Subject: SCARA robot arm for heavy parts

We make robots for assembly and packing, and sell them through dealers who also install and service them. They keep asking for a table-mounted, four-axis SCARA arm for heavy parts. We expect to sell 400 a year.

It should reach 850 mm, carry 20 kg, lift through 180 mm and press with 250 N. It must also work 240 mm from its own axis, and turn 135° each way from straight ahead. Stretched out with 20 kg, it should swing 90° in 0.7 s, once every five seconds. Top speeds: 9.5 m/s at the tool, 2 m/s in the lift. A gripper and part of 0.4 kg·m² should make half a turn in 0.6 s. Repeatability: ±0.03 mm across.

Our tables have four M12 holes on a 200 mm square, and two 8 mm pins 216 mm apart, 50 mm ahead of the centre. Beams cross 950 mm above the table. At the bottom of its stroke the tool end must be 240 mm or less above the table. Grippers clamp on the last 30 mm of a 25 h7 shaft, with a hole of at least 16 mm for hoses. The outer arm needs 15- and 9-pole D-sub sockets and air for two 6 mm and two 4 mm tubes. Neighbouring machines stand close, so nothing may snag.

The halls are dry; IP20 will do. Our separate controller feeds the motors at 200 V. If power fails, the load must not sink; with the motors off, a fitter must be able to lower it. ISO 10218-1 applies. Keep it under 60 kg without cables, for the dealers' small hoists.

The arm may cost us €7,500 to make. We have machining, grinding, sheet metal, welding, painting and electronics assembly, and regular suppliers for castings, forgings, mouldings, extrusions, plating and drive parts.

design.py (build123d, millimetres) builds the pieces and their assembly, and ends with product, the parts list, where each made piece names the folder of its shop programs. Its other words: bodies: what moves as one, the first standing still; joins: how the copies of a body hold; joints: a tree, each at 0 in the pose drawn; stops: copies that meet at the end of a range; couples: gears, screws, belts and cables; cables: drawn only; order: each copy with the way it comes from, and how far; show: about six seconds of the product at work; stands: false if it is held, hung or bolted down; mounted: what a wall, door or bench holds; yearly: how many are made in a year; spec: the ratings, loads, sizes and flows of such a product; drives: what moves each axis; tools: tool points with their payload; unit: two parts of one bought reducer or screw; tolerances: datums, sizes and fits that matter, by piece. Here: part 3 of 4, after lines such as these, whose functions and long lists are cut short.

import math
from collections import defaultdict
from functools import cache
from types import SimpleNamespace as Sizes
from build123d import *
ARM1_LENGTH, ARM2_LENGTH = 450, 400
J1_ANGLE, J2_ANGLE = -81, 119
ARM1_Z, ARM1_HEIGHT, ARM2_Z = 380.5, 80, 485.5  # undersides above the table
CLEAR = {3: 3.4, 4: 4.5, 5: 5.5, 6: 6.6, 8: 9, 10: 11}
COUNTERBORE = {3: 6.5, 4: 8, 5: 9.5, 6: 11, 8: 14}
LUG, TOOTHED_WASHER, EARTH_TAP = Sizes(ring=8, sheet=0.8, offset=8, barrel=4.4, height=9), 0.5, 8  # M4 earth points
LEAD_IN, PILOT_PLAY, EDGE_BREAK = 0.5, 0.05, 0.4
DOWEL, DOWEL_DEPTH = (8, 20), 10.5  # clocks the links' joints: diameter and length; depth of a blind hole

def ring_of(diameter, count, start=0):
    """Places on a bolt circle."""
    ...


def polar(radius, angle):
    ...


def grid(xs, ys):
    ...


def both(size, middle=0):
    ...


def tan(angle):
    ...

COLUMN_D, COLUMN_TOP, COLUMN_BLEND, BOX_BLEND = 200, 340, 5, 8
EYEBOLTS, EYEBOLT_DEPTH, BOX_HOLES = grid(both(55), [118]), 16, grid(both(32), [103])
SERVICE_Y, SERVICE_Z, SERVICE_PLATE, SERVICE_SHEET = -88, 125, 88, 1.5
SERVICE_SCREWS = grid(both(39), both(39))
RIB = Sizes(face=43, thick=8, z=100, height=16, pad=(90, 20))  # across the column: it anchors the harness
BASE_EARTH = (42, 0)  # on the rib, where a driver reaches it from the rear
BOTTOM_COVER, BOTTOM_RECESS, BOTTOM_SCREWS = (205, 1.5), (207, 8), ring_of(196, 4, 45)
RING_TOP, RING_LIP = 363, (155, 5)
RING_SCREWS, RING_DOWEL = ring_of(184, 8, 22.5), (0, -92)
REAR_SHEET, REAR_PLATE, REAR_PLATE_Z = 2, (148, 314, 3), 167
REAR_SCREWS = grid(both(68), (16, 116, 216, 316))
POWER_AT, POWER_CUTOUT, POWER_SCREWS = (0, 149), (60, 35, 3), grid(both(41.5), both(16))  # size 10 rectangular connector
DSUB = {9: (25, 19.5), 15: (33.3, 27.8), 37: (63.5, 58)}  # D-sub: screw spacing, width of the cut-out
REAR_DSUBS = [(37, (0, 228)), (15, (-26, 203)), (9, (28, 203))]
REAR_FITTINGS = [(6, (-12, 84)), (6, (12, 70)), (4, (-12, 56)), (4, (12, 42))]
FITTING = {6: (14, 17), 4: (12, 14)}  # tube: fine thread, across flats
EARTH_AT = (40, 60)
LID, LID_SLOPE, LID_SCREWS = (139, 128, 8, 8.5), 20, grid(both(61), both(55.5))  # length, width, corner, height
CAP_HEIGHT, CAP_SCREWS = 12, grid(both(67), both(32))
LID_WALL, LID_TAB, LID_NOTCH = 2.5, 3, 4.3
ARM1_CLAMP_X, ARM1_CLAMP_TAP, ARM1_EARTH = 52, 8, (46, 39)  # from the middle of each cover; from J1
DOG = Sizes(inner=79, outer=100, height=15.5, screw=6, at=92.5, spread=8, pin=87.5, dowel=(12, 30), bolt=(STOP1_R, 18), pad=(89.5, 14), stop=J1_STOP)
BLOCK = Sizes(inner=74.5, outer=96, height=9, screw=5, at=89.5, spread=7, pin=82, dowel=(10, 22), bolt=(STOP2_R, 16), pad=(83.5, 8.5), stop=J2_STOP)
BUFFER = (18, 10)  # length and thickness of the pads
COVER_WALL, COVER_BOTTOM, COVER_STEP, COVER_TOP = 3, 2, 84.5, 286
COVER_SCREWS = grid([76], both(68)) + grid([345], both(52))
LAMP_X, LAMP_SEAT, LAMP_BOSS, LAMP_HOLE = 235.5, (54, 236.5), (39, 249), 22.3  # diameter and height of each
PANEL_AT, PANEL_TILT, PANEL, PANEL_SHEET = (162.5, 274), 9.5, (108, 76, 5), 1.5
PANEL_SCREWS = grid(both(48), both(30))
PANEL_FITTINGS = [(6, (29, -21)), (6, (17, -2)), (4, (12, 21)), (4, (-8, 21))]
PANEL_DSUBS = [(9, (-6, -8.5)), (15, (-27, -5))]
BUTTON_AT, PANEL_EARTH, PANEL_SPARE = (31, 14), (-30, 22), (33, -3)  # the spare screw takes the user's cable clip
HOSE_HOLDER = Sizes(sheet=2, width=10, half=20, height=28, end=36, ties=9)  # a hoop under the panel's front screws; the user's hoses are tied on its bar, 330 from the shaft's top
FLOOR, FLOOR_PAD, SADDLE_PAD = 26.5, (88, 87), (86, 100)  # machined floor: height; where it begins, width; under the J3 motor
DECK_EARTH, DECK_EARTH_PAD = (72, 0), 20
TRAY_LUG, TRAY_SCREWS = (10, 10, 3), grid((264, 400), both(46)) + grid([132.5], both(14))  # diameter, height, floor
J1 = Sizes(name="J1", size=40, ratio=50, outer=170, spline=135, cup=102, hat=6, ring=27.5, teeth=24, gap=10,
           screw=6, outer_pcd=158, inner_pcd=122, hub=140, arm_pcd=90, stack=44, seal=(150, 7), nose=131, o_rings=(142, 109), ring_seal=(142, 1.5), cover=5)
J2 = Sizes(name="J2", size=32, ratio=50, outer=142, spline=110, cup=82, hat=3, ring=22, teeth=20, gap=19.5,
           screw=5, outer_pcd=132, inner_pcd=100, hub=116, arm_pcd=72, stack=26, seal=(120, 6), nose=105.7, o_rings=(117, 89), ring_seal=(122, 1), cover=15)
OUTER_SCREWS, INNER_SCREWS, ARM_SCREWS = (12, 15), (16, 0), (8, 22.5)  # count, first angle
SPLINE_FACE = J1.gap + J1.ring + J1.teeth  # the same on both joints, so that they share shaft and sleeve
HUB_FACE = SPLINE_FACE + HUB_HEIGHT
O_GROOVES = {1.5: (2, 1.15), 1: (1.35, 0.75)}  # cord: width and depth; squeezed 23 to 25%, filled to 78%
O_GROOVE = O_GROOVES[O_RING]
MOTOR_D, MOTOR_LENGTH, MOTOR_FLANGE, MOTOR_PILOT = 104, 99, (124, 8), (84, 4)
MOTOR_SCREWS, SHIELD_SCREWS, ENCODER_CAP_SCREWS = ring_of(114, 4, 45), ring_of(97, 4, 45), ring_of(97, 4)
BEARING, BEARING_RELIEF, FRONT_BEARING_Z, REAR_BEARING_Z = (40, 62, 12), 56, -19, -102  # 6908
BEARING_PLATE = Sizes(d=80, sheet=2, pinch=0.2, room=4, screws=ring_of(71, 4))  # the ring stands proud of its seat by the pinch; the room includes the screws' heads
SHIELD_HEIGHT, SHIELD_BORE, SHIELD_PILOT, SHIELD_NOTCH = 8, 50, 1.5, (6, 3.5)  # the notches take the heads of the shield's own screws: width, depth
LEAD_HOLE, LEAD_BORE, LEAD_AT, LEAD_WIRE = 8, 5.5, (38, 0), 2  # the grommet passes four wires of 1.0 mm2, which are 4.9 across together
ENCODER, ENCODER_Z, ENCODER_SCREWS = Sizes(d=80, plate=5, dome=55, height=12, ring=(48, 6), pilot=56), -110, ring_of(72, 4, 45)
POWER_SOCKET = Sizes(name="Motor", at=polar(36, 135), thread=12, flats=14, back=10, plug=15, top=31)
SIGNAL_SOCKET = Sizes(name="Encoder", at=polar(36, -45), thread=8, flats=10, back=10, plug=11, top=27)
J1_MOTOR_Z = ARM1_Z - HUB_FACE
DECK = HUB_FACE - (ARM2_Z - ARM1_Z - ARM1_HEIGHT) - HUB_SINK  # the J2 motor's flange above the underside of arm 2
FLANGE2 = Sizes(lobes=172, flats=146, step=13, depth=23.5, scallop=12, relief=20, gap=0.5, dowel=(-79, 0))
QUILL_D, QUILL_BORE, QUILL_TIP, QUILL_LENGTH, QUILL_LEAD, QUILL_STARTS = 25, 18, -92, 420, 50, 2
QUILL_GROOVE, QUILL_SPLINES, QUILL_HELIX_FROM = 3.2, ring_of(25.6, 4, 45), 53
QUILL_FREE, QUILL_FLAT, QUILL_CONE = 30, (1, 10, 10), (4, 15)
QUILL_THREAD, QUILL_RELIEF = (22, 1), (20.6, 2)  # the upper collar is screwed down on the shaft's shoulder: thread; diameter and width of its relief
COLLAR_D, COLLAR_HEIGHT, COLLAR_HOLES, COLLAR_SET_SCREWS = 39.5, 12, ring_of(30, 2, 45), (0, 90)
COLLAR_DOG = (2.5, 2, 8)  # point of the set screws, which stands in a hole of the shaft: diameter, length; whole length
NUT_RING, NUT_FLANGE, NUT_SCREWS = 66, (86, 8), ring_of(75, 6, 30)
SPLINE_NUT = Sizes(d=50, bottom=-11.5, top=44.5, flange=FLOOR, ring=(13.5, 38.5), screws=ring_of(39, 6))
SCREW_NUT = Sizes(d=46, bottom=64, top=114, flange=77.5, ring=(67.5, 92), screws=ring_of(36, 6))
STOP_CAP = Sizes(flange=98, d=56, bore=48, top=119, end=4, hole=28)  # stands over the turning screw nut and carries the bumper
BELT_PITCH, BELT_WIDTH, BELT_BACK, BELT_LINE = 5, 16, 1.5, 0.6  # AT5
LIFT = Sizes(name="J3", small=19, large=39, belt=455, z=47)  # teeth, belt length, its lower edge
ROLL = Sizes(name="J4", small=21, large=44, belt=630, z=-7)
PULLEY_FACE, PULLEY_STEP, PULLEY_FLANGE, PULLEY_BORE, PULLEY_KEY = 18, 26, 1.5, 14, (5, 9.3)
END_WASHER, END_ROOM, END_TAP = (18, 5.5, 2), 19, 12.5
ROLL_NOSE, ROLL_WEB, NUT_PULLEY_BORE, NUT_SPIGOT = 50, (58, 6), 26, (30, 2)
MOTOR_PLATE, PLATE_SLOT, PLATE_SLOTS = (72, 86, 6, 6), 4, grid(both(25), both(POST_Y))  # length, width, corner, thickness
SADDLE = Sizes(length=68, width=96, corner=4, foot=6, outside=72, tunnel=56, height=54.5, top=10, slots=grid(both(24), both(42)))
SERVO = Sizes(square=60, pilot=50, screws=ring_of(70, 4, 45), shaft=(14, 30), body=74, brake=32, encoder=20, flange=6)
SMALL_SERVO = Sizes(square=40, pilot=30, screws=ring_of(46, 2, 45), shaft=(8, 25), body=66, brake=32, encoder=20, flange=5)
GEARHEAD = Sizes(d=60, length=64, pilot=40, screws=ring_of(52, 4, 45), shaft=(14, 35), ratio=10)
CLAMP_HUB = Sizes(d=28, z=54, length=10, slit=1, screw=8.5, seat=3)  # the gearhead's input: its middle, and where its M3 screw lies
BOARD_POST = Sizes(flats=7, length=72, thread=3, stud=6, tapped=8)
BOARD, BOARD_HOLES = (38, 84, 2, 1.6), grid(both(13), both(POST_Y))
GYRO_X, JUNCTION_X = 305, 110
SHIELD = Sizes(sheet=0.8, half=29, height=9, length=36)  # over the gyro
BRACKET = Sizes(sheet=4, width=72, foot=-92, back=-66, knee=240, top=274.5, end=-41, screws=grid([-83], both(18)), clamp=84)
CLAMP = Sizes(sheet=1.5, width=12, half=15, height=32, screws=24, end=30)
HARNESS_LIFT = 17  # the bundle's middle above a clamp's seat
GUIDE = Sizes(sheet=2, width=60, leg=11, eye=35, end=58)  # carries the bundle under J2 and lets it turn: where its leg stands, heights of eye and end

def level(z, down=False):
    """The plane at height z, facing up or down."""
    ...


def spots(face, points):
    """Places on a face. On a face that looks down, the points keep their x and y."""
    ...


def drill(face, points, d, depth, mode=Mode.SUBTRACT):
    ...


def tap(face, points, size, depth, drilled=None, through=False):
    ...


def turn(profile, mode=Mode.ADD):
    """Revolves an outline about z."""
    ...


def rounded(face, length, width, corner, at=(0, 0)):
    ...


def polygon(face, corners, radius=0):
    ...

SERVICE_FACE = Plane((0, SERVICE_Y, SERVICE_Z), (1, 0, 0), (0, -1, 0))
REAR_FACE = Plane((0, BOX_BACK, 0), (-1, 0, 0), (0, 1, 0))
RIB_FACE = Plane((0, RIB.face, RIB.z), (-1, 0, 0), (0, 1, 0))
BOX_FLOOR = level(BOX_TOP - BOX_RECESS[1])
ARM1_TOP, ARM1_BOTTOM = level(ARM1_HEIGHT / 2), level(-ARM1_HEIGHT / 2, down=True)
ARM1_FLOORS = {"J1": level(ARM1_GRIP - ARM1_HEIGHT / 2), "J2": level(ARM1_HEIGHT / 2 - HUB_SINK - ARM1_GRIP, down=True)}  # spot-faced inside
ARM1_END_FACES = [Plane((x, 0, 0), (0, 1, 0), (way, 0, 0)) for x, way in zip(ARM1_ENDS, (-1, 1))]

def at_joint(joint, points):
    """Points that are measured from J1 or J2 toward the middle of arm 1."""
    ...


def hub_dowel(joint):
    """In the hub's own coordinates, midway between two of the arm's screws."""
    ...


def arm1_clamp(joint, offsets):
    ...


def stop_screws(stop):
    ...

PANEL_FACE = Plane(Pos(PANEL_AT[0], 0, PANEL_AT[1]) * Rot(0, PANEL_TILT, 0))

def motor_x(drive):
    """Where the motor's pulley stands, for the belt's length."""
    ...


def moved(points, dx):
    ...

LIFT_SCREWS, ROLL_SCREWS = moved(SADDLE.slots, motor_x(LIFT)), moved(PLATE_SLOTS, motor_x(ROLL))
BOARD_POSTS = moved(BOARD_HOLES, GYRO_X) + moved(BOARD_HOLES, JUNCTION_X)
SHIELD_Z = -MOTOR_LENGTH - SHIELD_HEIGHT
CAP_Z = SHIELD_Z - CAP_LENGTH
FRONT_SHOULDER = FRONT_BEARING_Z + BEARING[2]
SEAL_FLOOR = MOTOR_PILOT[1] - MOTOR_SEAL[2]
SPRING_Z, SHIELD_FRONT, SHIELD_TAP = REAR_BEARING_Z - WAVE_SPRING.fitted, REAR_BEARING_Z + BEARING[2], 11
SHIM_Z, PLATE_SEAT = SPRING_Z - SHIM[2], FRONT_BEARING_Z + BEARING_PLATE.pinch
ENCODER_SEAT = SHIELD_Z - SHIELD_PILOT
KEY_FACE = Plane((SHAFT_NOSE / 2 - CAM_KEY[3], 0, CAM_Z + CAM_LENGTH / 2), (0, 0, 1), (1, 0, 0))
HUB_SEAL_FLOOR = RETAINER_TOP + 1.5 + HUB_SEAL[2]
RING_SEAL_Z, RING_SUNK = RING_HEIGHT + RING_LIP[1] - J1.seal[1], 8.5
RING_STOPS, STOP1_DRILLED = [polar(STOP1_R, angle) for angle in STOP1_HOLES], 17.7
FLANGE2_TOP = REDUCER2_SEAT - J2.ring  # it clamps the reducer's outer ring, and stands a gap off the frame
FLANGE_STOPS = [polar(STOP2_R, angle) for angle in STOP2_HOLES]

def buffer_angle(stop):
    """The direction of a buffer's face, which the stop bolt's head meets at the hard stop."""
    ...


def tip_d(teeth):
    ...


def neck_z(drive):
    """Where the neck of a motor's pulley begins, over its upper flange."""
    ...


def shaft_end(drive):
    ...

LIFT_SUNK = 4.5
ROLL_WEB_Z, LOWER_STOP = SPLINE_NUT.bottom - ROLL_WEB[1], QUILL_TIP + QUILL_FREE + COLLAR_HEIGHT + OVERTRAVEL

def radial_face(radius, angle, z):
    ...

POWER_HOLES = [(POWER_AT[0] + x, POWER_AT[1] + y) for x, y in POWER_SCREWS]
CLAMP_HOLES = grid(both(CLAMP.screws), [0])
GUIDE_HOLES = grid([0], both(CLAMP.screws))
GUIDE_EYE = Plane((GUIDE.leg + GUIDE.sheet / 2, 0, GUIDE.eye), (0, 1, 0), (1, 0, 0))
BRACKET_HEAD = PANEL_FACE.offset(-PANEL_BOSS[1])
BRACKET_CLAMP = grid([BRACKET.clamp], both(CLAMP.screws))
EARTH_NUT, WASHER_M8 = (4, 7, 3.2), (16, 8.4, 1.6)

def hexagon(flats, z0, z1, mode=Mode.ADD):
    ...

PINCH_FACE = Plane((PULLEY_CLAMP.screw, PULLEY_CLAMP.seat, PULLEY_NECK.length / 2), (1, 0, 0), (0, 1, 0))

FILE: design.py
@cache
def make_shaft():
    """Ball screw and spline in one, with its ends machined to order: Ø25 h7, bore 18; z from its tip.
    The holes for the upper collar's set screws are drilled with the collar tight."""
    turns, centre = math.ceil((QUILL_TIP + QUILL_LENGTH - QUILL_HELIX_FROM) / QUILL_LEAD), QUILL_SPLINES[0]
    radius = math.hypot(*centre)
    with BuildPart() as groove:
        path = Edge.make_helix(QUILL_LEAD, QUILL_LEAD, radius)
        with BuildSketch(Plane(path @ 0, z_dir=path % 0)):
            Circle(QUILL_GROOVE / 2)
        sweep(path=path, is_frenet=True)
    with BuildPart() as shaft:
        end, d, top, (relief, width) = QUILL_LENGTH - COLLAR_HEIGHT, QUILL_D - 0.02, QUILL_THREAD[0], QUILL_RELIEF
        turn([(QUILL_BORE, 0, 0.3), (d, 0, 0.5), (d, end), (relief, end), (relief, end + width), (top, end + width), (top, QUILL_LENGTH, 0.6), (QUILL_BORE, QUILL_LENGTH, 0.3)])
        for k in range(turns):
            for start in range(QUILL_STARTS):
                add(groove.part.moved(Pos(0, 0, QUILL_HELIX_FROM - QUILL_TIP + k * QUILL_LEAD) * Rot(0, 0, 360 * start / QUILL_STARTS)), mode=Mode.SUBTRACT)
        drill(level(QUILL_LENGTH), QUILL_SPLINES, QUILL_GROOVE - 0.4, QUILL_LENGTH)
        with Locations((QUILL_D / 2 - QUILL_FLAT[0], 0, QUILL_FLAT[2])):
            Box(2 * QUILL_FLAT[0], QUILL_D, QUILL_FLAT[1], align=(Align.MIN, Align.CENTER, Align.MIN), mode=Mode.SUBTRACT)
        with Locations(radial_face(QUILL_D / 2, -90, QUILL_CONE[1])):
            Cone(0, QUILL_CONE[0] / 2, QUILL_CONE[0] / 2, align=(Align.CENTER, Align.CENTER, Align.MAX), mode=Mode.SUBTRACT)
        for d, z in ((QUILL_D, QUILL_FREE), (top, end)):
            for angle in COLLAR_SET_SCREWS:
                drill(radial_face(d / 2, angle, z + COLLAR_HEIGHT / 2), [(0, 0)], COLLAR_DOG[0] + 0.1, COLLAR_DOG[1] + 0.5)
    return shaft.part


def nut_body(nut, d, recess=None):
    middle = sum(nut.ring) / 2
    foot = [(QUILL_D + 0.06, nut.bottom + recess[1]), (recess[0], nut.bottom + recess[1]), (recess[0], nut.bottom, 0.4)] if recess else [(QUILL_D + 0.06, nut.bottom)]
    turn([*foot, (d, nut.bottom, 0.5), (d, middle - 3), (d + 6, middle), (d, middle + 3), (d, nut.top, 0.5), (QUILL_D + 0.06, nut.top)])
    tap(level(nut.bottom, down=True), nut.screws, 4, 9, through=True)


@cache
def make_screw_nut():
    with BuildPart() as nut:
        nut_body(SCREW_NUT, SCREW_NUT.d, NUT_SPIGOT)
    return nut.part


@cache
def make_spline_nut():
    """Four rows of balls run in the shaft's straight grooves; drawn as ribs"""
    with BuildPart() as nut:
        nut_body(SPLINE_NUT, SPLINE_NUT.d - 0.03)
        with BuildSketch(level(SPLINE_NUT.bottom + 4)):
            with Locations(QUILL_SPLINES):
                Circle(QUILL_GROOVE / 2 - 0.25)
        extrude(amount=SPLINE_NUT.top - SPLINE_NUT.bottom - 8)
    return nut.part


def make_nut_bearing(nut):
    """The flanged outer ring in which a nut turns."""
    (low, high), d, top = nut.ring, nut.d + 0.1, nut.flange + NUT_FLANGE[1]
    middle = (low + high) / 2
    with BuildPart() as ring:
        turn([(d, low), (NUT_RING - 0.02, low, 0.5), (NUT_RING - 0.02, nut.flange), (NUT_FLANGE[0], nut.flange), (NUT_FLANGE[0], top, 0.5), (NUT_RING, top), (NUT_RING, high, 0.5),
              (d, high), (d, middle + 3), (d + 6, middle), (d, middle - 3)])
        drill(level(top), NUT_SCREWS, CLEAR[4], NUT_FLANGE[1])
    return ring.part


def make_belt(drive):
    """About the motor's axis. Only the teeth of the free spans are drawn"""
    span, small, large = ARM2_LENGTH - motor_x(drive), tip_d(drive.small) / 2, tip_d(drive.large) / 2
    lean = math.degrees(math.asin((large - small) / span))
    with BuildPart() as belt:
        with BuildSketch(level(drive.z)):
            for more, mode in ((BELT_BACK, Mode.ADD), (0, Mode.SUBTRACT)):
                a, b = polar(small + more, 90 + lean), Vector(polar(large + more, 90 + lean)) + (span, 0)
                with BuildLine() as loop:
                    ThreePointArc(a, (-small - more, 0), (a[0], -a[1]))
                    Line((a[0], -a[1]), (b.X, -b.Y))
                    ThreePointArc((b.X, -b.Y), (span + large + more, 0), (b.X, b.Y))
                    Line((b.X, b.Y), a)
                make_face(mode=mode)
            along = [(s, small - 0.5) for s in range(3 * BELT_PITCH, int(span) - 3 * BELT_PITCH, BELT_PITCH)]
            with Locations([Rot(0, 0, side * lean) * Pos(s, side * r) for s, r in along for side in (1, -1)]):
                Rectangle(BELT_PITCH / 2, 1.4)
        extrude(amount=BELT_WIDTH)
    return belt.part


def servo_section(servo, z0, z1, lead):
    """A length of a servo's square body, with its corners relieved for the screws and a plug on its +y side."""
    with BuildSketch(level(z0)) as section:
        RectangleRounded(servo.square, servo.square, 3)
        with Locations(ring_of(2 * math.hypot(*servo.screws[0]) + 6, 4, 45)):
            Circle(servo.square / 20 + 5.5, mode=Mode.SUBTRACT)
    extrude(section.sketch, z1 - z0)
    with Locations((0, servo.square / 2, z1 - 10)):
        Box(20, lead, 12, align=(Align.CENTER, Align.MIN, Align.CENTER))


def servo_plugs(servo):
    """Where the power, brake and encoder leads enter their plugs, from +x."""
    tops = (servo.body, servo.body + servo.brake, servo.body + servo.brake + servo.encoder)
    return [(10, servo.square / 2 + 6, z - 10) for z in tops]


def make_servo(servo):
    """z = 0 is the flange's face; the shaft points down."""
    with BuildPart() as case:
        extrude(rounded(Plane.XY, servo.square, servo.square, 4), servo.flange)
        servo_section(servo, servo.flange, servo.body, 12)
        turn([(0, -3), (servo.pilot - 0.03, -3, LEAD_IN), (servo.pilot - 0.03, 0), (0, 0)])
        drill(level(servo.flange), servo.screws, CLEAR[5 if servo is SERVO else 4], servo.flange)
        drill(level(20), [(0, 0)], servo.shaft[0] + 0.1, 23)
    return case.part


def make_servo_brake(servo):
    with BuildPart() as brake:
        servo_section(servo, servo.body, servo.body + servo.brake, 12)
    return brake.part


def make_servo_encoder(servo):
    with BuildPart() as encoder:
        servo_section(servo, servo.body + servo.brake, servo.body + servo.brake + servo.encoder, 12)
    return encoder.part


def make_output_shaft(unit, inside=19.9):
    """Keyed and tapped (DIN 332 M5) where it takes a pulley, plain in the gearhead."""
    d, length = unit.shaft
    with BuildPart() as shaft:
        turn([(0, -length), (d - 0.01, -length, LEAD_IN), (d - 0.01, inside), (0, inside)])
        if d == PULLEY_BORE:
            with Locations((0, 0, 2 - length)):
                Box(PULLEY_KEY[1] - 0.3, PULLEY_KEY[0] - 0.02, 0.6 * length, align=(Align.MIN, Align.CENTER, Align.MIN))
            tap(level(-length, down=True), [(0, 0)], 5, END_TAP)
    return shaft.part


GEARHEAD_SUN = GEARHEAD.length - SMALL_SERVO.shaft[1] - 5
HUB_SCREW_FACE = Plane((CLAMP_HUB.screw, CLAMP_HUB.seat, CLAMP_HUB.z), (1, 0, 0), (0, 1, 0))


@cache
def make_gearhead():
    top = level(GEARHEAD.length)
    with BuildPart() as case:
        turn([(0, -3), (GEARHEAD.pilot - 0.03, -3, LEAD_IN), (GEARHEAD.pilot - 0.03, 0), (GEARHEAD.d, 0, 0.5), (GEARHEAD.d, GEARHEAD.length), (0, GEARHEAD.length)])
        extrude(rounded(top, GEARHEAD.d, GEARHEAD.d, 8), -18)
        drill(top, [(0, 0)], SMALL_SERVO.pilot, 3.5)
        drill(top, [(0, 0)], CLAMP_HUB.d + 1, GEARHEAD.length - CLAMP_HUB.z + CLAMP_HUB.length / 2 + 1)
        drill(HUB_SCREW_FACE.offset(GEARHEAD.d / 2), [(0, 0)], COUNTERBORE[3], GEARHEAD.d / 2)
        drill(top, [(0, 0)], 18.1, GEARHEAD.length - GEARHEAD_SUN)
        drill(top, [(0, 0)], GEARHEAD.shaft[0] + 0.1, GEARHEAD.length + 3)
        tap(top, SMALL_SERVO.screws, 4, 9, through=True)
        tap(level(0, down=True), GEARHEAD.screws, 5, 9, through=True)
    return case.part


@cache
def make_gearhead_input():
    """The sun's slit hub, which is clamped on the motor's shaft through a hole in the case."""
    bore, (low, high) = SMALL_SERVO.shaft[0], both(CLAMP_HUB.length / 2, CLAMP_HUB.z)
    with BuildPart() as hub_:
        turn([(0, GEARHEAD_SUN + 0.1), (18, GEARHEAD_SUN + 0.1), (18, low), (CLAMP_HUB.d, low), (CLAMP_HUB.d, high), (bore, high, 0.3), (bore, GEARHEAD_SUN + 4.5), (0, GEARHEAD_SUN + 4.5)])
        with Locations((0, 0, GEARHEAD_SUN + 7)):
            Box(CLAMP_HUB.d, CLAMP_HUB.slit, GEARHEAD.length, align=(Align.MIN, Align.CENTER, Align.MIN), mode=Mode.SUBTRACT)
        drill(HUB_SCREW_FACE.offset(CLAMP_HUB.d / 2), [(0, 0)], 6, CLAMP_HUB.d / 2)
        drill(HUB_SCREW_FACE, [(0, 0)], CLEAR[3], CLAMP_HUB.seat)
        tap(HUB_SCREW_FACE, [(0, 0)], 3, CLAMP_HUB.d, through=True)
    return hub_.part


DSUB_BACK = 11


@cache
def make_dsub(pins):
    """Its flange lies behind the panel, under z = 0."""
    spacing, width = DSUB[pins]
    ends = grid(both(spacing / 2), [0])
    with BuildPart() as socket:
        extrude(rounded(Plane.XY, spacing + 6, 12.5, 1), -4.5)
        extrude(rounded(Plane.XY, width - 1, 10.5, 2), -DSUB_BACK)
        half = width / 2 - 1
        extrude(polygon(Plane.XY, [(half, 4.2), (-half, 4.2), (1.5 - half, -4.2), (half - 1.5, -4.2)], 2), 6)
        drill(level(6), [((k - (pins - 1) / 2) * 1.385, 1.42 * (-1) ** k) for k in range(pins)], 1.2, 4)
        tap(level(0), ends, 3, 4.5, through=True)
    return socket.part


@cache
def make_jack_screw():
    with BuildPart() as screw:
        hexagon(4.8, 0, 5)
        turn([(0, -6), (3, -6, 0.3), (3, 0), (0, 0)])
        drill(level(5), [(0, 0)], 2.3, 4)
    return screw.part


FITTING_BACK = 16


def collet(size):
    return [(size + 2, 14), (size + 2, 11), (size + 3.5, 11), (size + 3.5, 9)]


@cache
def make_fitting(size):
    thread, flats = FITTING[size]
    with BuildPart() as fitting:
        turn([(0, -FITTING_BACK), (thread, -FITTING_BACK, 0.5), (thread, 0), (flats - 1, 0), (flats - 1, 14, 0.5), (0, 14)])
        hexagon(flats, 0, 11)
        drill(level(14), [(0, 0)], size + 0.1, 14 + FITTING_BACK)
        turn([(0, 14), *collet(size), (0, 9)], Mode.SUBTRACT)
    return fitting.part


def make_release_ring(size):
    with BuildPart() as ring:
        turn([(size + 0.1, 16.5), (size + 5.5, 16.5, 0.5), (size + 5.5, 14), *collet(size), (size + 0.1, 9)])
    return ring.part


BUTTON_BACK, LAMP_BACK, BEZEL, LAMP_THREAD = 18, 24, 13, 14


@cache
def make_button():
    with BuildPart() as button:
        turn([(0, -BUTTON_BACK), (FITTING[4][0], -BUTTON_BACK), (FITTING[4][0], 0), (16, 0), (16, 5, 0.8), (11, 5), (11, 8.5, 0.8), (0, 8.5)])
    return button.part


@cache
def make_lamp():
    with BuildPart() as lamp:
        turn([(0, -LAMP_BACK), (18, -LAMP_BACK), (18, -LAMP_THREAD), (17, -LAMP_THREAD), (17, BEZEL), (24, BEZEL), (21, 23.5), (0, 23.5)])
        fillet(lamp.edges().sort_by(Axis.Z)[-1], 4)
    return lamp.part


@cache
def make_lamp_bezel():
    """The lamp's threaded body."""
    with BuildPart() as bezel:
        turn([(17, -LAMP_THREAD), (22, -LAMP_THREAD, 0.5), (22, 0), (29.5, 0), (29.5, BEZEL, 1.5), (17, BEZEL)])
    return bezel.part


POWER_BACK = 18


@cache
def make_power_connector():
    """A bulkhead housing with its insert and two latch levers."""
    with BuildPart() as housing:
        extrude(rounded(Plane.XY, 93, 44, 4), 4)
        extrude(rounded(Plane.XY, 73, 44, 6), 29)
        extrude(rounded(level(29), 64, 35, 3), -10, mode=Mode.SUBTRACT)
        extrude(rounded(Plane.XY, POWER_CUTOUT[0] - 3, POWER_CUTOUT[1] - 3, 3), -POWER_BACK)
        drill(level(19), grid(range(-20, 21, 8), (-9, 0, 9)), 2.5, 8)
        drill(level(4), POWER_SCREWS, CLEAR[4], 4)
        for side in (1, -1):
            cheek = [(side * x, z) for x, z in ((20, 10), (30, 10), (55, 22), (55, 31), (32, 36), (22, 45), (8, 45), (8, 39), (20, 33))]
            for y in (22, -28):
                extrude(polygon(Plane.XZ.offset(-y), cheek, 2), 6, dir=(0, 1, 0))
            with Locations((side * 51, 0, 26.5)):
                Cylinder(3.5, 46, rotation=(90, 0, 0))
    return housing.part

# ================================================================ where everything stands, and in what order it goes in
# All screws, posts and ring nuts in the drives, hubs and stops go in with medium thread locker. Socket screws are of class 12.9.
# The castings come from the foundry in temper T6. On them and in them M4 is tightened to 3 N m, M5 to 6 and M8 to 25.
# The moulded covers have torques of their own: on their steel sleeves M4 takes 1.2 N m and M3 0.5; the user panel's four screws take 0.45.

BASE = Location()
ARM1 = Rot(0, 0, J1_ANGLE - 90) * Pos(0, 0, ARM1_Z + ARM1_HEIGHT / 2)
ELBOW = Rot(0, 0, J1_ANGLE - 90) * Pos(ARM1_LENGTH, 0, ARM2_Z)
ARM2 = ELBOW * Rot(0, 0, J2_ANGLE)
QUILL, LIFT_AXIS, ROLL_AXIS = (ARM2 * Pos(x, 0, 0) for x in (ARM2_LENGTH, motor_x(LIFT), motor_x(ROLL)))
TURNED_OVER, FACING_BACK = Rot(180, 0, 0), Rot(0, 0, 180)
MOTOR1, OUTPUT1 = Pos(0, 0, J1_MOTOR_Z) * Rot(0, 0, -90), Pos(0, 0, J1_MOTOR_Z) * Rot(0, 0, J1_ANGLE - 90)
MOTOR2, OUTPUT2 = ARM2 * Pos(0, 0, DECK) * TURNED_OVER, ELBOW * Pos(0, 0, DECK) * TURNED_OVER
MOTOR3 = LIFT_AXIS * Pos(0, 0, FLOOR + SADDLE.height) * FACING_BACK
GEAR4 = ROLL_AXIS * Pos(0, 0, FLOOR + MOTOR_PLATE[3])
MOTOR4 = GEAR4 * Pos(0, 0, GEARHEAD.length) * FACING_BACK
REAR, USER_PANEL = REAR_FACE.location, ARM2 * PANEL_FACE.location
BOARD_Z = FLOOR + BOARD_POST.length
UP, DOWN = [0, 0, 1], [0, 0, -1]
PLACES, BODIES, JOINS, EARTH = defaultdict(list), defaultdict(list, base=[]), [], {}


def point(place, *at):
    return [round(v, 3) for v in (place * Pos(*at)).position]


def way(place, *along):
    return [round(v, 6) for v in (place * Pos(*(along or UP))).position - place.position]


def on(place, face, points):
    return [place * spot for spot in spots(face, points).locations]


def copy(body, piece, place):
    PLACES[piece].append(place)
    BODIES[body].append(f"{piece}-{len(PLACES[piece])}")
    return BODIES[body][-1]


class Steps(list):
    """The steps of one group of the assembly."""

    def step(self, names, source=None, travel=40, **more):
        self.append({"put": names, **({"from": source, "travel": travel} if source else {}), **more})
        return names

    def put(self, body, piece, place, source=None, travel=40, join=None, **more):
        """One copy; join is (the other copy, how)."""
        name = self.step([copy(body, piece, place)], source, travel, **more)[0]
        if join:
            JOINS.append([name, *join])
        return name

    def fasten(self, body, piece, places, travel=15, join=None):
        """Screws, nuts and the like, each along its own z."""
        names = self.step([copy(body, piece, place) for place in places], way(places[0]), travel)
        JOINS.extend([name, *join] for name in names if join)
        return names

    def group(self, name, steps, source=None, travel=40):
        self.append({"group": name, "steps": steps})
        self.step(["@" + name], source, travel)


def fit_lugs(steps, body, place, angles, z):
    """Earth lugs, one on the other from z up. Gives the height that they reach, and the mouths of their barrels."""
    lugs = [place * Pos(0, 0, z + k * LUG.sheet) * Rot(0, 0, angle) for k, angle in enumerate(angles)]
    for lug in lugs:
        steps.put(body, "Earth lug", lug, way(place), 20)
    return z + len(lugs) * LUG.sheet, [lug * Pos(LUG.offset, 0, LUG.height) for lug in lugs]


def earth_screw(steps, name, body, place, *angles):
    """In a casting, on a toothed washer that bites into the metal."""
    steps.fasten(body, "Toothed washer", [place])
    top, EARTH[name] = fit_lugs(steps, body, place, angles, TOOTHED_WASHER)
    steps.fasten(body, "Button screw M4x8", [place * Pos(0, 0, top)])


def earth_stud(steps, name, body, plate, sheet, at, screw, *angles):
    """Through a plate: the first nut holds the stud, the second the lugs."""
    steps.fasten(body, screw, on(plate, level(sheet), [at]), 20)
    place = on(plate, level(0, down=True), [at])[0]
    steps.fasten(body, "Toothed washer", [place], 20)
    steps.fasten(body, "Earth nut", [place * Pos(0, 0, TOOTHED_WASHER)], 20)
    top, EARTH[name] = fit_lugs(steps, body, place, angles, TOOTHED_WASHER + EARTH_NUT[2])
    steps.fasten(body, "Toothed washer", [place * Pos(0, 0, top)])
    steps.fasten(body, "Earth nut", [place * Pos(0, 0, top + TOOTHED_WASHER)])


def fit_limiters(steps, body, cover, size, places):
    """Pressed into a moulded cover, flush with the seats of its screws."""
    steps.fasten(body, f"Limiter M{size}", places, 10, (cover, "press"))


def fit_dowel(steps, body, place, keeper, d=DOWEL[0], length=DOWEL[1], proud=DOWEL[1] / 2):
    """Pressed into the keeper, on whose face the place lies."""
    steps.put(body, f"Dowel {d}x{length}", place * Pos(0, 0, proud - length), way(place), length, (keeper, "press"))


def encoder_cap_set(place, body):
    """The sockets are fixed in the cap first; the leads' crimp contacts are pushed into them before the cap goes on."""
    steps, out, back = Steps(), way(place), way(place, *DOWN)
    cap = steps.put(body, "Encoder cap", place)
    steps.put(body, "Sleeve bush", place * Pos(0, 0, CAP_Z), back, 15, (cap, "press"))
    for socket in (POWER_SOCKET, SIGNAL_SOCKET):
        spot = on(place, level(CAP_Z, down=True), [socket.at])[0]
        steps.put(body, socket.name + " socket", spot, out, 45)
        steps.fasten(body, f"Panel nut M{socket.thread}", [spot])
    return steps


def hollow_motor(joint, place, body):
    steps, rotor, out, back = Steps(), joint.name + " rotor", way(place), way(place, *DOWN)
    housing = steps.put(body, "Motor housing", place)

    def bearing(z):
        return steps.step([copy(rotor, "Bearing inner ring", place * Pos(0, 0, z)), copy(body, "Bearing outer ring", place * Pos(0, 0, z))], back, 90)

    front = bearing(FRONT_BEARING_Z)
    plate = place * Pos(0, 0, FRONT_BEARING_Z - BEARING_PLATE.sheet)
    steps.put(body, "Bearing plate", plate, back, 90)
    steps.fasten(body, "Button screw M3x8", on(plate, level(0, down=True), BEARING_PLATE.screws), 90)
    steps.put(body, joint.name + " stator", place, back, 80, (housing, "glue"))
    spindle = Steps()
    shaft = spindle.put(rotor, "Rotor shaft", place)
    spindle.put(rotor, joint.name + " magnet ring", place, back, 90, (shaft, "glue"))
    steps.group(joint.name + " rotor", spindle, back, 175)  # against a tube that backs the front bearing's inner ring
    rear = bearing(REAR_BEARING_Z)  # against the shaft's tip
    JOINS.extend([[front[0], shaft, "press"], [rear[0], shaft, "press"], [front[1], housing, "press"]])
    steps.put(rotor, "Circlip", place * Pos(0, 0, FRONT_SHOULDER), out, 80, (shaft, "snap"))
    steps.put(body, "Wave spring", place * Pos(0, 0, SPRING_Z), back, 25)
    steps.put(body, "Spring shim", place * Pos(0, 0, SHIM_Z), back, 25)
    shield = steps.put(body, "Motor shield", place, back)
    steps.fasten(body, "Screw M3x10", on(place, level(SHIELD_Z + SHIELD_NOTCH[1], down=True), SHIELD_SCREWS))
    steps.put(body, "Lead grommet", place * Pos(*LEAD_AT, ENCODER_SEAT), back, 25, (shield, "press"))
    steps.put(rotor, "Encoder ring", place, back, 15, (shaft, "glue"))
    steps.put(body, "Encoder head", place, back, 15)
    steps.fasten(body, "Screw M3x10", on(place, level(ENCODER_SEAT - ENCODER.plate, down=True), ENCODER_SCREWS))
    steps.group(joint.name + " encoder cap", encoder_cap_set(place, body), back)
    end = level(CAP_Z, down=True)
    steps.fasten(body, "Screw M3x50", on(place, end, ENCODER_CAP_SCREWS), 55)
    for socket in (POWER_SOCKET, SIGNAL_SOCKET):
        steps.fasten(body, socket.name + " plug", on(place, end, [socket.at]))
    steps.put(body, "Motor seal", place * Pos(0, 0, SEAL_FLOOR), out, 80, (housing, "press"))  # over a fitting sleeve, which covers thread and keyseat
    steps.put(body, "Motor O-ring", place * Pos(0, 0, -O_GROOVE[1] / 2), out, 10)
    steps.put(rotor, "Key", place * KEY_FACE.location, way(place, 1, 0, 0), 10)
    return steps


def fit_wave_generator(steps, joint, place):
    """Into the bolted reducer from its toothed end, the only one that can go oval. It comes out the same way, before the motor does."""
    steps.put(joint.name + " rotor", joint.name + " wave generator", place, way(place), 40)
    steps.put(joint.name + " rotor", "Wave generator retainer", place, way(place))


def fit_reducer(steps, joint, fixed, turning, body, output):
    """Without its wave generator, hat first over the motor's bare shaft."""
    name, unit, (_, cord) = joint.name, Steps(), joint.ring_seal
    unit.step([copy(body, name + " flexspline", fixed), copy(body, name + " roller outer ring", fixed),
               copy(output, name + " roller inner ring", turning), copy(output, name + " circular spline", turning)])
    unit.put(body, name + " hat O-ring", fixed * Pos(0, 0, joint.gap + O_GROOVE[1] / 2), way(fixed, *DOWN), 10)
    unit.put(body, name + " flange O-ring", fixed * Pos(0, 0, joint.gap + joint.ring - O_GROOVES[cord][1] / 2), way(fixed), 30)
    steps.group(name + " reducer", unit, way(fixed), 70)


def fit_hub(steps, joint, turning, output):
    name, out, back = joint.name, way(turning), way(turning, *DOWN)
    steps.put(output, name + " hub O-ring", turning * Pos(0, 0, SPLINE_FACE - O_GROOVE[1] / 2), out, 20)
    unit = Steps()
    flange = unit.put(output, name + " hub", turning)
    unit.put(output, "Hub seal", turning * Pos(0, 0, HUB_SEAL_FLOOR) * TURNED_OVER, back, 20, (flange, "press"))
    unit.put(output, "Cable sleeve", turning, back, 30, (flange, "glue"))
    fit_dowel(unit, output, turning * Pos(*hub_dowel(joint), HUB_FACE), flange)
    steps.group(name + " hub", unit, out, 230)
    steps.fasten(output, "Screw M6x40" if joint is J1 else "Screw M5x35",
                 on(turning, level(HUB_FACE - joint.screw - 0.5), ring_of(joint.inner_pcd, *INNER_SCREWS)), 45)


def shoulder_drive():
    steps, ring_place = Steps(), Pos(0, 0, COLUMN_TOP)
    steps.group("J1 motor", hollow_motor(J1, MOTOR1, "base"))
    steps.put("base", "J1 motor adapter", MOTOR1, UP, 80)
    steps.fasten("base", "Screw M5x14", on(MOTOR1, level(-MOTOR_FLANGE[1], down=True), MOTOR_SCREWS), 20)
    fit_reducer(steps, J1, MOTOR1, OUTPUT1, "base", "arm 1")
    ring = steps.put("base", "J1 ring", ring_place, UP)
    steps.fasten("base", "Screw M6x45", on(MOTOR1, level(0, down=True), ring_of(J1.outer_pcd, *OUTER_SCREWS)), 50)
    steps.put("base", "J1 seal", ring_place * Pos(0, 0, RING_SEAL_Z + J1.seal[1]) * TURNED_OVER, UP, 20, (ring, "press"))
    fit_wave_generator(steps, J1, MOTOR1)
    fit_hub(steps, J1, OUTPUT1, "arm 1")
    return steps


def first_arm():
    steps = Steps()
    arm = steps.put("arm 1", "Arm 1", ARM1)
    for piece, stop, place, screw, buffer in (("J1 dog", DOG, ARM1 * ARM1_BOTTOM.location, "Screw M6x20", "Stop buffer"),
                                              ("J2 stop", BLOCK, ARM1 * Pos(ARM1_LENGTH, 0, ARM1_HEIGHT / 2) * FACING_BACK, "Screw M5x16", "J2 stop buffer")):
        fit_dowel(steps, "arm 1", place * Pos(stop.pin, 0), arm, *stop.dowel, min(stop.dowel[1] / 2, stop.height - 0.5))
        block = steps.put("arm 1", piece, place, way(place), 20)
        steps.fasten("arm 1", screw, on(place, level(stop.height - stop.screw - 0.5), stop_screws(stop)), 25)
        for side in (1, -1):
            pad = place * Rot(0, 0, side * buffer_angle(stop)) * Pos(stop.pad[0], -side * BUFFER[1] / 2, stop.height - 0.25)
            steps.put("arm 1", buffer, pad, way(pad, 0, side, 0), 10, (block, "glue"))
    return steps


def fit_motor_pulley(steps, drive, axis, body, shaft):
    """The pulley is drawn down on the end washer, and then its collar is tightened to 6 N m."""
    unit, low, neck, end = Steps(), drive.z - 1, axis * Pos(0, 0, neck_z(drive)), axis * Pos(0, 0, shaft_end(drive)) * TURNED_OVER
    pulley = unit.put(body, drive.name + " motor pulley", axis)
    unit.put(body, drive.name + " pulley flange", axis * Pos(0, 0, low + PULLEY_FACE), UP, 20, (pulley, "press"))
    unit.put(body, drive.name + " pulley flange", axis * Pos(0, 0, low) * TURNED_OVER, DOWN, 10, (pulley, "press"))
    unit.put(body, "Pulley clamp", neck, UP, 15, (pulley, "clamp"))
    steps.group(drive.name + " motor pulley", unit, DOWN)
    steps.fasten(body, "End washer", [end])
    steps.fasten(body, "Screw M5x12", [end * Pos(0, 0, END_WASHER[2])], 25)
    steps.fasten(body, "Screw M5x14", [neck * PINCH_FACE.location], 25)
    JOINS.append([pulley, shaft, "clamp"])


def servo_unit(name, place, body):
    return [*(copy("arm 2", f"{name} {part}", place) for part in ("motor", "brake", "encoder")), copy(body, name + " motor shaft", place)]


def roll_drive():
    steps = Steps()
    steps.put("arm 2", "J4 motor plate", ROLL_AXIS * Pos(0, 0, FLOOR))
    _, output, hub_ = steps.step([copy("arm 2", "J4 gearhead", GEAR4), copy("J4 pulley", "J4 gearhead output", GEAR4), copy("J4 rotor", "J4 gearhead input", GEAR4)], UP, 50)
    steps.fasten("arm 2", "Screw M5x12", on(ROLL_AXIS, level(FLOOR, down=True), GEARHEAD.screws))
    *_, shaft = steps.step(servo_unit("J4", MOTOR4, "J4 rotor"), UP)
    steps.fasten("arm 2", "Screw M4x12", on(MOTOR4, level(SMALL_SERVO.flange), SMALL_SERVO.screws), 130)
    steps.fasten("J4 rotor", "Screw M3x10", [GEAR4 * HUB_SCREW_FACE.location], 40)
    JOINS.append([hub_, shaft, "clamp"])
    fit_motor_pulley(steps, ROLL, ROLL_AXIS, "J4 pulley", output)
    return steps


def lift_drive():
    """The pulley is clamped on first, and passes the saddle's bore."""
    steps = Steps()
    *_, shaft = steps.step(servo_unit("J3", MOTOR3, "J3 rotor"))
    fit_motor_pulley(steps, LIFT, LIFT_AXIS * FACING_BACK, "J3 rotor", shaft)
    steps.put("arm 2", "J3 motor plate", LIFT_AXIS * Pos(0, 0, FLOOR), DOWN, 45)
    steps.fasten("arm 2", "Screw M5x14", on(MOTOR3, level(SERVO.flange), SERVO.screws), 140)
    return steps


def screw_nut_set():
    """The screw nut comes on its shaft and never leaves it. Pulley and housing go on over the tip."""
    steps = Steps()
    steps.step([copy("shaft", "Shaft", QUILL * Pos(0, 0, QUILL_TIP)), copy("screw nut", "Screw nut", QUILL), copy("arm 2", "Screw nut bearing", QUILL)])
    steps.put("screw nut", "J3 nut pulley", QUILL, DOWN, 170)
    steps.fasten("screw nut", "Screw M4x20", on(QUILL, level(LIFT.z - 1 + LIFT_SUNK, down=True), SCREW_NUT.screws), 30)
    steps.put("arm 2", "Nut housing", QUILL, DOWN, 180)
    return steps


def fit_plate_screws(steps, screw, z, points):
    steps.fasten("arm 2", "Washer M5", on(ARM2, level(z), points), 10)
    steps.fasten("arm 2", screw, on(ARM2, level(z + 1), points), 20)


def fit_clamp(steps, body, place):
    lined = Steps()
    clamp = lined.put(body, "Harness clamp", place)
    lined.put(body, "Clamp cushion", place, way(place, *DOWN), 40, (clamp, "glue"))
    steps.group(clamp, lined, way(place), 15)
    steps.fasten(body, "Button screw M4x8", on(place, level(CLAMP.sheet), CLAMP_HOLES))


def fit_guide(steps, place):
    lined = Steps()
    guide = lined.put("arm 1", "Harness guide", place)
    lined.fasten("arm 1", "Guide bush", [place * GUIDE_EYE.location], 15, (guide, "snap"))
    steps.group(guide, lined, way(place), 70)
    steps.fasten("arm 1", "Button screw M4x8", on(place, level(GUIDE.sheet), GUIDE_HOLES))


def fit_collar(steps, piece, z, source, bore):
    place = QUILL * Pos(0, 0, z)
    steps.put("shaft", piece, place, source, 50)
    for angle in COLLAR_SET_SCREWS:
        steps.fasten("shaft", "Dog screw", on(place, radial_face(bore / 2 - COLLAR_DOG[1] + COLLAR_DOG[2], angle, COLLAR_HEIGHT / 2), [(0, 0)]))


def second_arm():
    steps = Steps()
    frame = steps.put("arm 2", "Arm 2 frame", ARM2)
    # J2
    steps.group("J2 motor", hollow_motor(J2, MOTOR2, "arm 2"), UP, 120)
    steps.fasten("arm 2", "Screw M5x16", on(MOTOR2, level(-MOTOR_FLANGE[1], down=True), MOTOR_SCREWS), 20)
    fit_reducer(steps, J2, MOTOR2, OUTPUT2, "arm 2", "arm 1")
    fit_dowel(steps, "arm 2", on(ARM2, level(0, down=True), [FLANGE2.dowel])[0], frame)
    unit = Steps()
    flange = unit.put("arm 2", "J2 flange", ARM2)
    unit.put("arm 2", "J2 seal", ARM2 * Pos(0, 0, FLANGE2_TOP - J2.seal[1] - 1), UP, 15, (flange, "press"))
    unit.fasten("arm 2", "Screw M10x12", on(ARM2, level(-FLANGE2.step, down=True), FLANGE_STOPS[:1]), 25)
    steps.group("J2 flange", unit, DOWN)
    steps.fasten("arm 2", "Screw M5x55", on(ARM2, level(-FLANGE2.step, down=True), ring_of(J2.outer_pcd, *OUTER_SCREWS)), 70)
    fit_wave_generator(steps, J2, MOTOR2)
    fit_hub(steps, J2, OUTPUT2, "arm 1")
    # the shaft goes tip first into the spline nut, whose straight grooves run out there; six screws hold both bearings
    steps.step([copy("spline nut", "Spline nut", QUILL), copy("arm 2", "Spline nut bearing", QUILL)], UP, 100)
    steps.group("screw nut", screw_nut_set(), UP, 180)
    cap = steps.put("arm 2", "Stop cap", QUILL, UP, 250)
    steps.fasten("arm 2", "Screw M4x80", on(QUILL, level(STOP_CAP.flange), NUT_SCREWS), 85)
    steps.put("arm 2", "Bumper", QUILL * Pos(0, 0, STOP_CAP.top), UP, 220, (cap, "glue"))
    fit_collar(steps, "Upper collar", QUILL_TIP + QUILL_LENGTH - COLLAR_HEIGHT, UP, QUILL_THREAD[0])
    # J3
    steps.group("J3 drive", lift_drive(), UP, 70)
    steps.put("arm 2", "J3 belt", LIFT_AXIS, in_place="wound")  # endless: it comes in with the nut's pulley, and the saddle is set down over it
    fit_plate_screws(steps, "Screw M5x16", FLOOR + SADDLE.foot, LIFT_SCREWS)
    # J4
    pulley = steps.put("spline nut", "J4 nut pulley", QUILL, DOWN, 110)
    steps.fasten("spline nut", "Screw M4x12", on(QUILL, level(ROLL_WEB_Z, down=True), SPLINE_NUT.screws), 35)
    steps.put("spline nut", "Lower bumper", QUILL * Pos(0, 0, LOWER_STOP), DOWN, 60, (pulley, "glue"))
    steps.group("J4 drive", roll_drive(), UP, 100)
    steps.put("arm 2", "J4 belt", ROLL_AXIS, in_place="wound")  # endless: slipped over the pulleys while the motor plate is slid in
    fit_plate_screws(steps, "Screw M5x16", FLOOR + MOTOR_PLATE[3], ROLL_SCREWS)
    earth_screw(steps, "arm 2", "arm 2", ARM2 * Pos(*DECK_EARTH, DECK), -30, 30)
    # boards
    steps.fasten("arm 2", "Board post", on(ARM2, level(FLOOR), BOARD_POSTS))
    steps.put("arm 2", "Junction board", ARM2 * Pos(JUNCTION_X, 0, BOARD_Z), UP, 20)
    steps.fasten("arm 2", "Button screw M3x8", on(ARM2, level(BOARD_Z + BOARD[3]), moved(BOARD_HOLES, JUNCTION_X)))
    steps.put("arm 2", "Gyro board", ARM2 * Pos(GYRO_X, 0, BOARD_Z), UP, 20)
    steps.put("arm 2", "Gyro shield", ARM2 * Pos(GYRO_X, 0, BOARD_Z + BOARD[3]) * Rot(0, 0, 90), UP, 20)
    steps.fasten("arm 2", "Button screw M3x8", on(ARM2, level(BOARD_Z + BOARD[3] + SHIELD.sheet), moved(BOARD_HOLES, GYRO_X)))
    # belt cover
    unit, seats = Steps(), on(ARM2, level(-TRAY_LUG[2], down=True), TRAY_SCREWS)
    fit_limiters(unit, "arm 2", unit.put("arm 2", "Belt cover", ARM2), 3, seats)
    steps.group("belt cover", unit, DOWN, 100)
    steps.fasten("arm 2", "Screw M3x10", seats, 20)
    fit_collar(steps, "Lower collar", QUILL_TIP + QUILL_FREE, DOWN, QUILL_D)
    return steps


def bracket_set():
    steps = Steps()
    bracket = steps.put("arm 2", "Panel bracket", ARM2)
    steps.fasten("arm 2", "Clinch nut", on(ARM2, level(BRACKET.top + BRACKET.sheet / 2), BRACKET_CLAMP), 10, (bracket, "press"))
    steps.fasten("arm 2", "Clinch nut", [spot * TURNED_OVER for spot in on(ARM2, BRACKET_HEAD.offset(-BRACKET.sheet), PANEL_SCREWS[:2])], 10, (bracket, "press"))
    fit_clamp(steps, "arm 2", ARM2 * Pos(BRACKET.clamp, 0, BRACKET.top - BRACKET.sheet / 2) * TURNED_OVER * Rot(0, 0, 90))
    return steps


def fit_user_lines(steps, body, plate, sheet, dsubs, rotation, fittings):
    for pins, at in dsubs:
        place = plate * Pos(*at) * Rot(0, 0, rotation)
        steps.put(body, f"D-sub {pins}", place, way(plate, *DOWN), 15)
        steps.fasten(body, "Jack screw", on(place, level(sheet), grid(both(DSUB[pins][0] / 2), [0])))
    for size, at in fittings:
        place = plate * Pos(*at, sheet)
        steps.step([copy(body, f"Air fitting {size}", place), copy(body, f"Release ring {size}", place)], way(plate), 25)
        steps.fasten(body, f"Panel nut M{FITTING[size][0]}", [plate * Pos(*at) * TURNED_OVER], 20)


def panel_set():
    steps = Steps()
    panel = steps.put("arm 2", "User panel", USER_PANEL)
    steps.fasten("arm 2", "Clinch nut", on(USER_PANEL, level(0, down=True), [PANEL_SPARE]), 10, (panel, "press"))
    steps.fasten("arm 2", "Button screw M4x8", on(USER_PANEL, level(PANEL_SHEET), [PANEL_SPARE]))
    fit_user_lines(steps, "arm 2", USER_PANEL, PANEL_SHEET, PANEL_DSUBS, 90, PANEL_FITTINGS)
    steps.fasten("arm 2", "Brake release button", [USER_PANEL * Pos(*BUTTON_AT, PANEL_SHEET)], 25)
    steps.fasten("arm 2", "Panel nut M12", [USER_PANEL * Pos(*BUTTON_AT) * TURNED_OVER], 20)
    earth_stud(steps, "panel", "arm 2", USER_PANEL, PANEL_SHEET, PANEL_EARTH, "Button screw M4x12", -30)
    return steps


def cover_set():
    steps, lamp = Steps(), ARM2 * Pos(LAMP_X, 0, LAMP_BOSS[1])
    cover = steps.put("arm 2", "Arm 2 cover", ARM2)
    steps.fasten("arm 2", "Insert M4", on(ARM2, PANEL_FACE, PANEL_SCREWS[2:]), 10, (cover, "press"))  # melted in, and held by their knurls
    fit_limiters(steps, "arm 2", cover, 4, on(ARM2, level(COVER_STEP), COVER_SCREWS))
    steps.step([copy("arm 2", "Lamp bezel", lamp), copy("arm 2", "Lamp", lamp)], UP, 45)
    steps.fasten("arm 2", "Panel nut M22", [lamp * Pos(0, 0, -COVER_WALL) * TURNED_OVER], 30)
    return steps


def connector_set():
    steps = Steps()
    plate = steps.put("base", "Connector plate", REAR)
    steps.fasten("base", "Clinch nut", on(REAR, level(0, down=True), POWER_HOLES), 10, (plate, "press"))
    steps.put("base", "Power connector", REAR * Pos(*POWER_AT, REAR_SHEET), way(REAR), 25)
    steps.fasten("base", "Screw M4x10", on(REAR, level(REAR_SHEET + 4), POWER_HOLES), 50)
    fit_user_lines(steps, "base", REAR, REAR_SHEET, REAR_DSUBS, 0, REAR_FITTINGS)
    earth_stud(steps, "plate", "base", REAR, REAR_SHEET, EARTH_AT, "Button screw M4x12", -90, 0, 90)
    return steps


def fit_lid(steps, piece, place, screws):
    unit, seats = Steps(), on(place, level(LID_TAB), screws)
    cover = unit.put("arm 1", piece, place)
    fit_limiters(unit, "arm 1", cover, 4, seats)
    steps.group(cover, unit, way(place), 20)
    steps.fasten("arm 1", "Screw M4x12", seats, 20)


def closed_base():
    steps, recess = Steps(), level(BOTTOM_RECESS[1], down=True)
    base = steps.put("base", "Base", BASE)
    fit_dowel(steps, "base", Pos(*RING_DOWEL, COLUMN_TOP), base)
    steps.fasten("base", "Button screw M4x8", on(BASE, BOX_FLOOR, BOX_HOLES))
    steps.put("base", "Bottom cover", recess.location, DOWN, 20)
    steps.fasten("base", "Button screw M3x8", on(BASE, recess.offset(BOTTOM_COVER[1]), BOTTOM_SCREWS))
    return steps


def bolt_arm1(steps, joint):
    floor, screws = ARM1_FLOORS[joint.name], at_joint(joint, ring_of(joint.arm_pcd, *ARM_SCREWS))
    steps.fasten("arm 1", "Washer M8", on(ARM1, floor, screws), 80)
    steps.fasten("arm 1", "Screw M8x22", on(ARM1, floor.offset(WASHER_M8[2]), screws), 80)


def robot():
    steps = Steps()
    steps.group("base", closed_base())
    steps.group("J1 drive", shoulder_drive(), UP, 220)
    steps.fasten("base", "Screw M8x30", on(BASE, level(RING_TOP - RING_SUNK), RING_SCREWS), 45)
    steps.fasten("base", "Screw M12x12", on(BASE, level(RING_TOP), RING_STOPS[:1]), 25)
    steps.group("arm 1", first_arm(), UP, 30)
    bolt_arm1(steps, J1)
    steps.group("arm 2", second_arm(), UP, 120)
    bolt_arm1(steps, J2)
    # The harness is threaded through both sleeves without its plugs and clamped, with the joints at mid-range. Its crimp contacts then go into their housings.
    fit_clamp(steps, "base", RIB_FACE.location)
    earth_screw(steps, "base", "base", on(BASE, RIB_FACE, [BASE_EARTH])[0], 0)
    fit_clamp(steps, "arm 1", on(ARM1, ARM1_FLOORS["J1"], arm1_clamp(J1, [0]))[0] * Rot(0, 0, 90))
    fit_guide(steps, on(ARM1, ARM1_FLOORS["J2"], arm1_clamp(J2, [0]))[0])
    earth_screw(steps, "arm 1", "arm 1", on(ARM1, ARM1_FLOORS["J1"], [ARM1_EARTH])[0], -30, 150)
    steps.group("panel bracket", bracket_set(), UP, 60)
    steps.fasten("arm 2", "Screw M5x12", on(ARM2, level(DECK + BRACKET.sheet), BRACKET.screws))
    # Covers. Each is wired while it is held off on its service loops; the panel's leads come up through the cover's window.
    steps.group("connector plate", connector_set(), way(REAR), 60)
    steps.fasten("base", "Button screw M4x10", on(REAR, level(REAR_SHEET), REAR_SCREWS))
    steps.group("cover", cover_set(), UP, 340)
    steps.fasten("arm 2", "Screw M4x12", on(ARM2, level(COVER_STEP), COVER_SCREWS), 20)
    steps.group("user panel", panel_set(), way(USER_PANEL), 30)
    steps.fasten("arm 2", "Button screw M4x20", on(USER_PANEL, level(PANEL_SHEET), PANEL_SCREWS[:2]), 25)
    steps.put("arm 2", "Hose holder", USER_PANEL * Pos(PANEL_SCREWS[2][0], 0, PANEL_SHEET) * Rot(0, 0, 90), way(USER_PANEL))
    steps.fasten("arm 2", "Button screw M4x10", on(USER_PANEL, level(PANEL_SHEET + HOSE_HOLDER.sheet), PANEL_SCREWS[2:]))
    for joint, face in ((J1, ARM1_TOP), (J2, ARM1_BOTTOM)):
        fit_lid(steps, "Arm 1 cover", on(ARM1, face, at_joint(joint, [(joint.cover, 0)]))[0], LID_SCREWS)
    for face in ARM1_END_FACES:
        fit_lid(steps, "End cap", ARM1 * face.location, CAP_SCREWS)
    steps.put("base", "Service plate", SERVICE_FACE.location, [0, -1, 0], 20)
    steps.fasten("base", "Button screw M3x8", on(BASE, SERVICE_FACE.offset(SERVICE_SHEET), SERVICE_SCREWS))
    return steps


ORDER = robot()

# ================================================================ harness
# Every line that crosses a joint is a robot cable or tube rated for a twist of 360 degrees a metre. The lines lie loose and greased in a bundle
# 21 across, which slides in PTFE-lined sleeves of bore 26. Three clamps hold it: in the base, above J1 and above J2. At J1 it is free over 520,
# with a loop in the base: 300 degrees a metre at the hard stop. At J2 it is free over 750, with a bow in arm 1, and turns in its guide: 210.
# The leads to the rear plate and to the user panel have service loops, which let each stand 120 off its seat; the lamp's lets the cover lift 360.

BEND, LOOP_Z, BOW = 3.3, 28, (240, -25, 90)  # radius of a single line, in diameters; bottom of the loop; the bow's x, y and half length
TRUNK_BENDS = {"loop": 29, "J1": 35, "bow": 100, "J2": 55}  # radii of the bundle's middle
# The lines of the bundle: diameter, colour, place in it.
LINES = {"signal": (7, "grey", (-0.5, -1.2)), "earth": (3, "green", (0, 8.9)),
         "J2 power": (6, "orange", (7, -2.3)), "J3 power": (6, "orange", (2.9, -6.8)), "J4 power": (5, "orange", (-0.2, 4.9)),
         "user 15": (6, "black", (-6.8, -2.9)), "user 9": (5, "black", (-2.9, -7)),
         "air 6 a": (6, "blue", (-6.7, 3.1)), "air 6 b": (6, "blue", (6.4, 3.7)), "air 4 a": (4, "white", (-4, 7.4)), "air 4 b": (4, "white", (3.4, 7.7))}
# The way of each loose end and lead: how far it runs straight from its start, its corners before they are rounded, how far it runs straight into its end.
WAYS = {
    "base": {"signal": (21, (-57, 57, 343), 18), "earth": (3, (-11, 96, 205), 44), "J2 power": (6, (-113, 24, 302), 15), "J3 power": (9, (-70, 60, 328), 18),
             "J4 power": (3, (-11, 77, 202), (38, 41, 190), 20), "user 15": (7, (165, 29, 352), 48), "user 9": (11, (62, 53, 243), 14),
             "air 6 a": (61, (38, 94, 267), 21), "air 6 b": (5, (-38, 81, 202), (-57, 55, 132), 33), "air 4 a": (5, (55, 116, 222), 16),
             "air 4 b": (7, (-52, 140, 182), 22), "J1 power": (41, (-98, 15, 179), 10), "J1 encoder": (3, (-67, -24, 27), 20), "earth pin": (19, 17),
             "earth screw": (13, (-47, 137, 195), 7)},
    "arm 1": {"earth in": (46, 13), "earth out": (3, 28)},
    "arm 2": {"signal": (27, 3), "earth": (12, 3), "J2 power": (6, (211, -61, 259), 21), "J3 power": (13, (169, -43, 212), 14), "J4 power": (17, 35),
              "user 15": (9, (153, 62, 244), 78), "user 9": (17, (216, 87, 196), 36), "air 6 a": (7, (212, 56, 189), 14),
              "air 6 b": (10, (207, -94, 177), 14), "air 4 a": (13, (113, 23, 146), 5), "air 4 b": (12, (123, -49, 160), 25),
              "panel earth": (94, (235, 57, 170), 8), "J2 encoder": (68, 37), "gyro": (21, (316, 44, 126), 27),
              "lamp": (20, (100, 21, 302), (68, 48, 101), (138, 61, 128), 14), "J3 brake": (12, (156, -24, 162), 9), "J3 encoder": (7, (191, -48, 184), 5),
              "J4 brake": (10, 15), "J4 encoder": (2, (127, -18, 161), 11), "button": (15, (50, 43, 247), (179, 28, 194), 4)},
}
FRAMES = {"base": BASE, "arm 1": ARM1, "arm 2": ARM2}


def cable(d, colour, corners):
    """Straight runs between corners (body, point) or (body, point, radius), joined by bends."""
    points = [Vector(corner[1]) for corner in corners]
    runs = [(b - a).normalized() for a, b in zip(points, points[1:])]
    through = [(corners[0][0], points[0], runs[0])]
    for (body, _, *radius), at, before, after in zip(corners[1:], points[1:], runs, runs[1:]):
        cut_off = max([BEND * d, *radius]) * tan(before.get_angle(after) / 2)
        through += [(body, at - before * cut_off, before), (body, at + after * cut_off, after)] if cut_off > 0.05 else [(body, at, after)]
    through.append((corners[-1][0], points[-1], runs[-1]))
    return {"d": d, "finish": colour + " rubber", "through": [[body, [round(v, 2) for v in at], [round(v, 4) for v in along]] for body, at, along in through]}


def lay(body, place, *points, radius=0):
    return [(body, point(place, *p), radius) for p in points]


def run(body, name, start, end):
    """The corners from one mouth to another. A mouth is a place whose z points the way that the cable leaves it."""
    lead, *corners, reach = WAYS[body][name]
    return lay(body, start, (0, 0, 0), (0, 0, lead)) + lay(body, FRAMES[body], *corners) + lay(body, end, (0, 0, reach), (0, 0, 0))


def behind(face, at, back):
    """The mouth at the back of a socket in a plate."""
    return face * Pos(*at, -back) * TURNED_OVER


def mouth_on(a, b, along=0):
    """On the run from corner a to corner b, and facing along it."""
    ahead = (Vector(b[1]) - Vector(a[1])).normalized()
    return Plane(Vector(a[1]) + ahead * along, z_dir=ahead).location

def beside(middle, offset):
    """The corners of one line of a bundle, which starts so far from the bundle's middle and keeps its place through the bends."""
    points = [Vector(corner[1]) for corner in middle]
    runs = [(b - a).normalized() for a, b in zip(points, points[1:])]
    here = points[0] + Vector(offset)
    corners = [(middle[0][0], here)]
    for (body, _, radius), at, before, after in zip(middle[1:], points[1:], runs, runs[1:] + runs[-1:]):
        mitre, inward = before + after, after - before * before.dot(after)
        here = here + before * ((at - here).dot(mitre) / before.dot(mitre))
        corners.append((body, here, radius - ((here - at).dot(inward.normalized()) if inward.length > 0.01 else 0)))
    return corners


def trunk(offset):
    """One line of the bundle, from the clamp in the base to the clamp in arm 2."""
    low, high = ARM1_FLOORS["J1"].origin.Z + HARNESS_LIFT, ARM1_FLOORS["J2"].origin.Z - GUIDE.eye
    riser, over, edge = RIB.face + HARNESS_LIFT, BRACKET.top - BRACKET.sheet / 2 - HARNESS_LIFT, CLAMP.width / 2
    (bow, aside, half), bend = BOW, TRUNK_BENDS
    middle = (lay("base", BASE, (0, riser, RIB.z + edge), (0, riser, LOOP_Z), (0, 0, LOOP_Z), (0, 0, RIB.z), radius=bend["loop"])
              + lay("arm 1", ARM1, (0, 0, -90), (0, 0, low), radius=bend["J1"])
              + lay("arm 1", ARM1, (bow - half, 0, low), (bow, aside, low), (bow + half, 0, high), radius=bend["bow"])
              + lay("arm 1", ARM1, (ARM1_LENGTH, 0, high), (ARM1_LENGTH, 0, 90), radius=bend["J2"])
              + lay("arm 2", ARM2, (0, 0, over), (BRACKET.clamp + edge, 0, over), radius=bend["J2"]))
    x, y, _ = way(ARM1, *offset, 0)
    return beside(middle, (x, -y, 0))


def inner_lead(body, place, socket, colours, radius, end):
    """Single wires from a socket in a motor's cap, three eighths of a turn round the encoder: with this slack the cap is held aside while it is wired."""
    angle, step, spread = math.degrees(math.atan2(*socket.at[::-1])), 45, 1.02 * LEAD_WIRE / math.sin(math.pi / len(colours))
    start, bend = CAP_Z + socket.back, BEND * LEAD_WIRE + spread / 2
    z, finish = start + bend + 0.1, polar(radius, angle - 3 * step)
    corners = [(*polar(radius / math.cos(math.radians(step / 2)), angle - (k + 0.5) * step), z) for k in range(3)]
    middle = lay(body, place, (*socket.at, start), (*socket.at, z), *corners, (*finish, z), (*finish, end), radius=bend)
    return [cable(LEAD_WIRE, colour, beside(middle, way(place, *at, 0))) for colour, at in zip(colours, ring_of(spread, len(colours), angle + 45))]
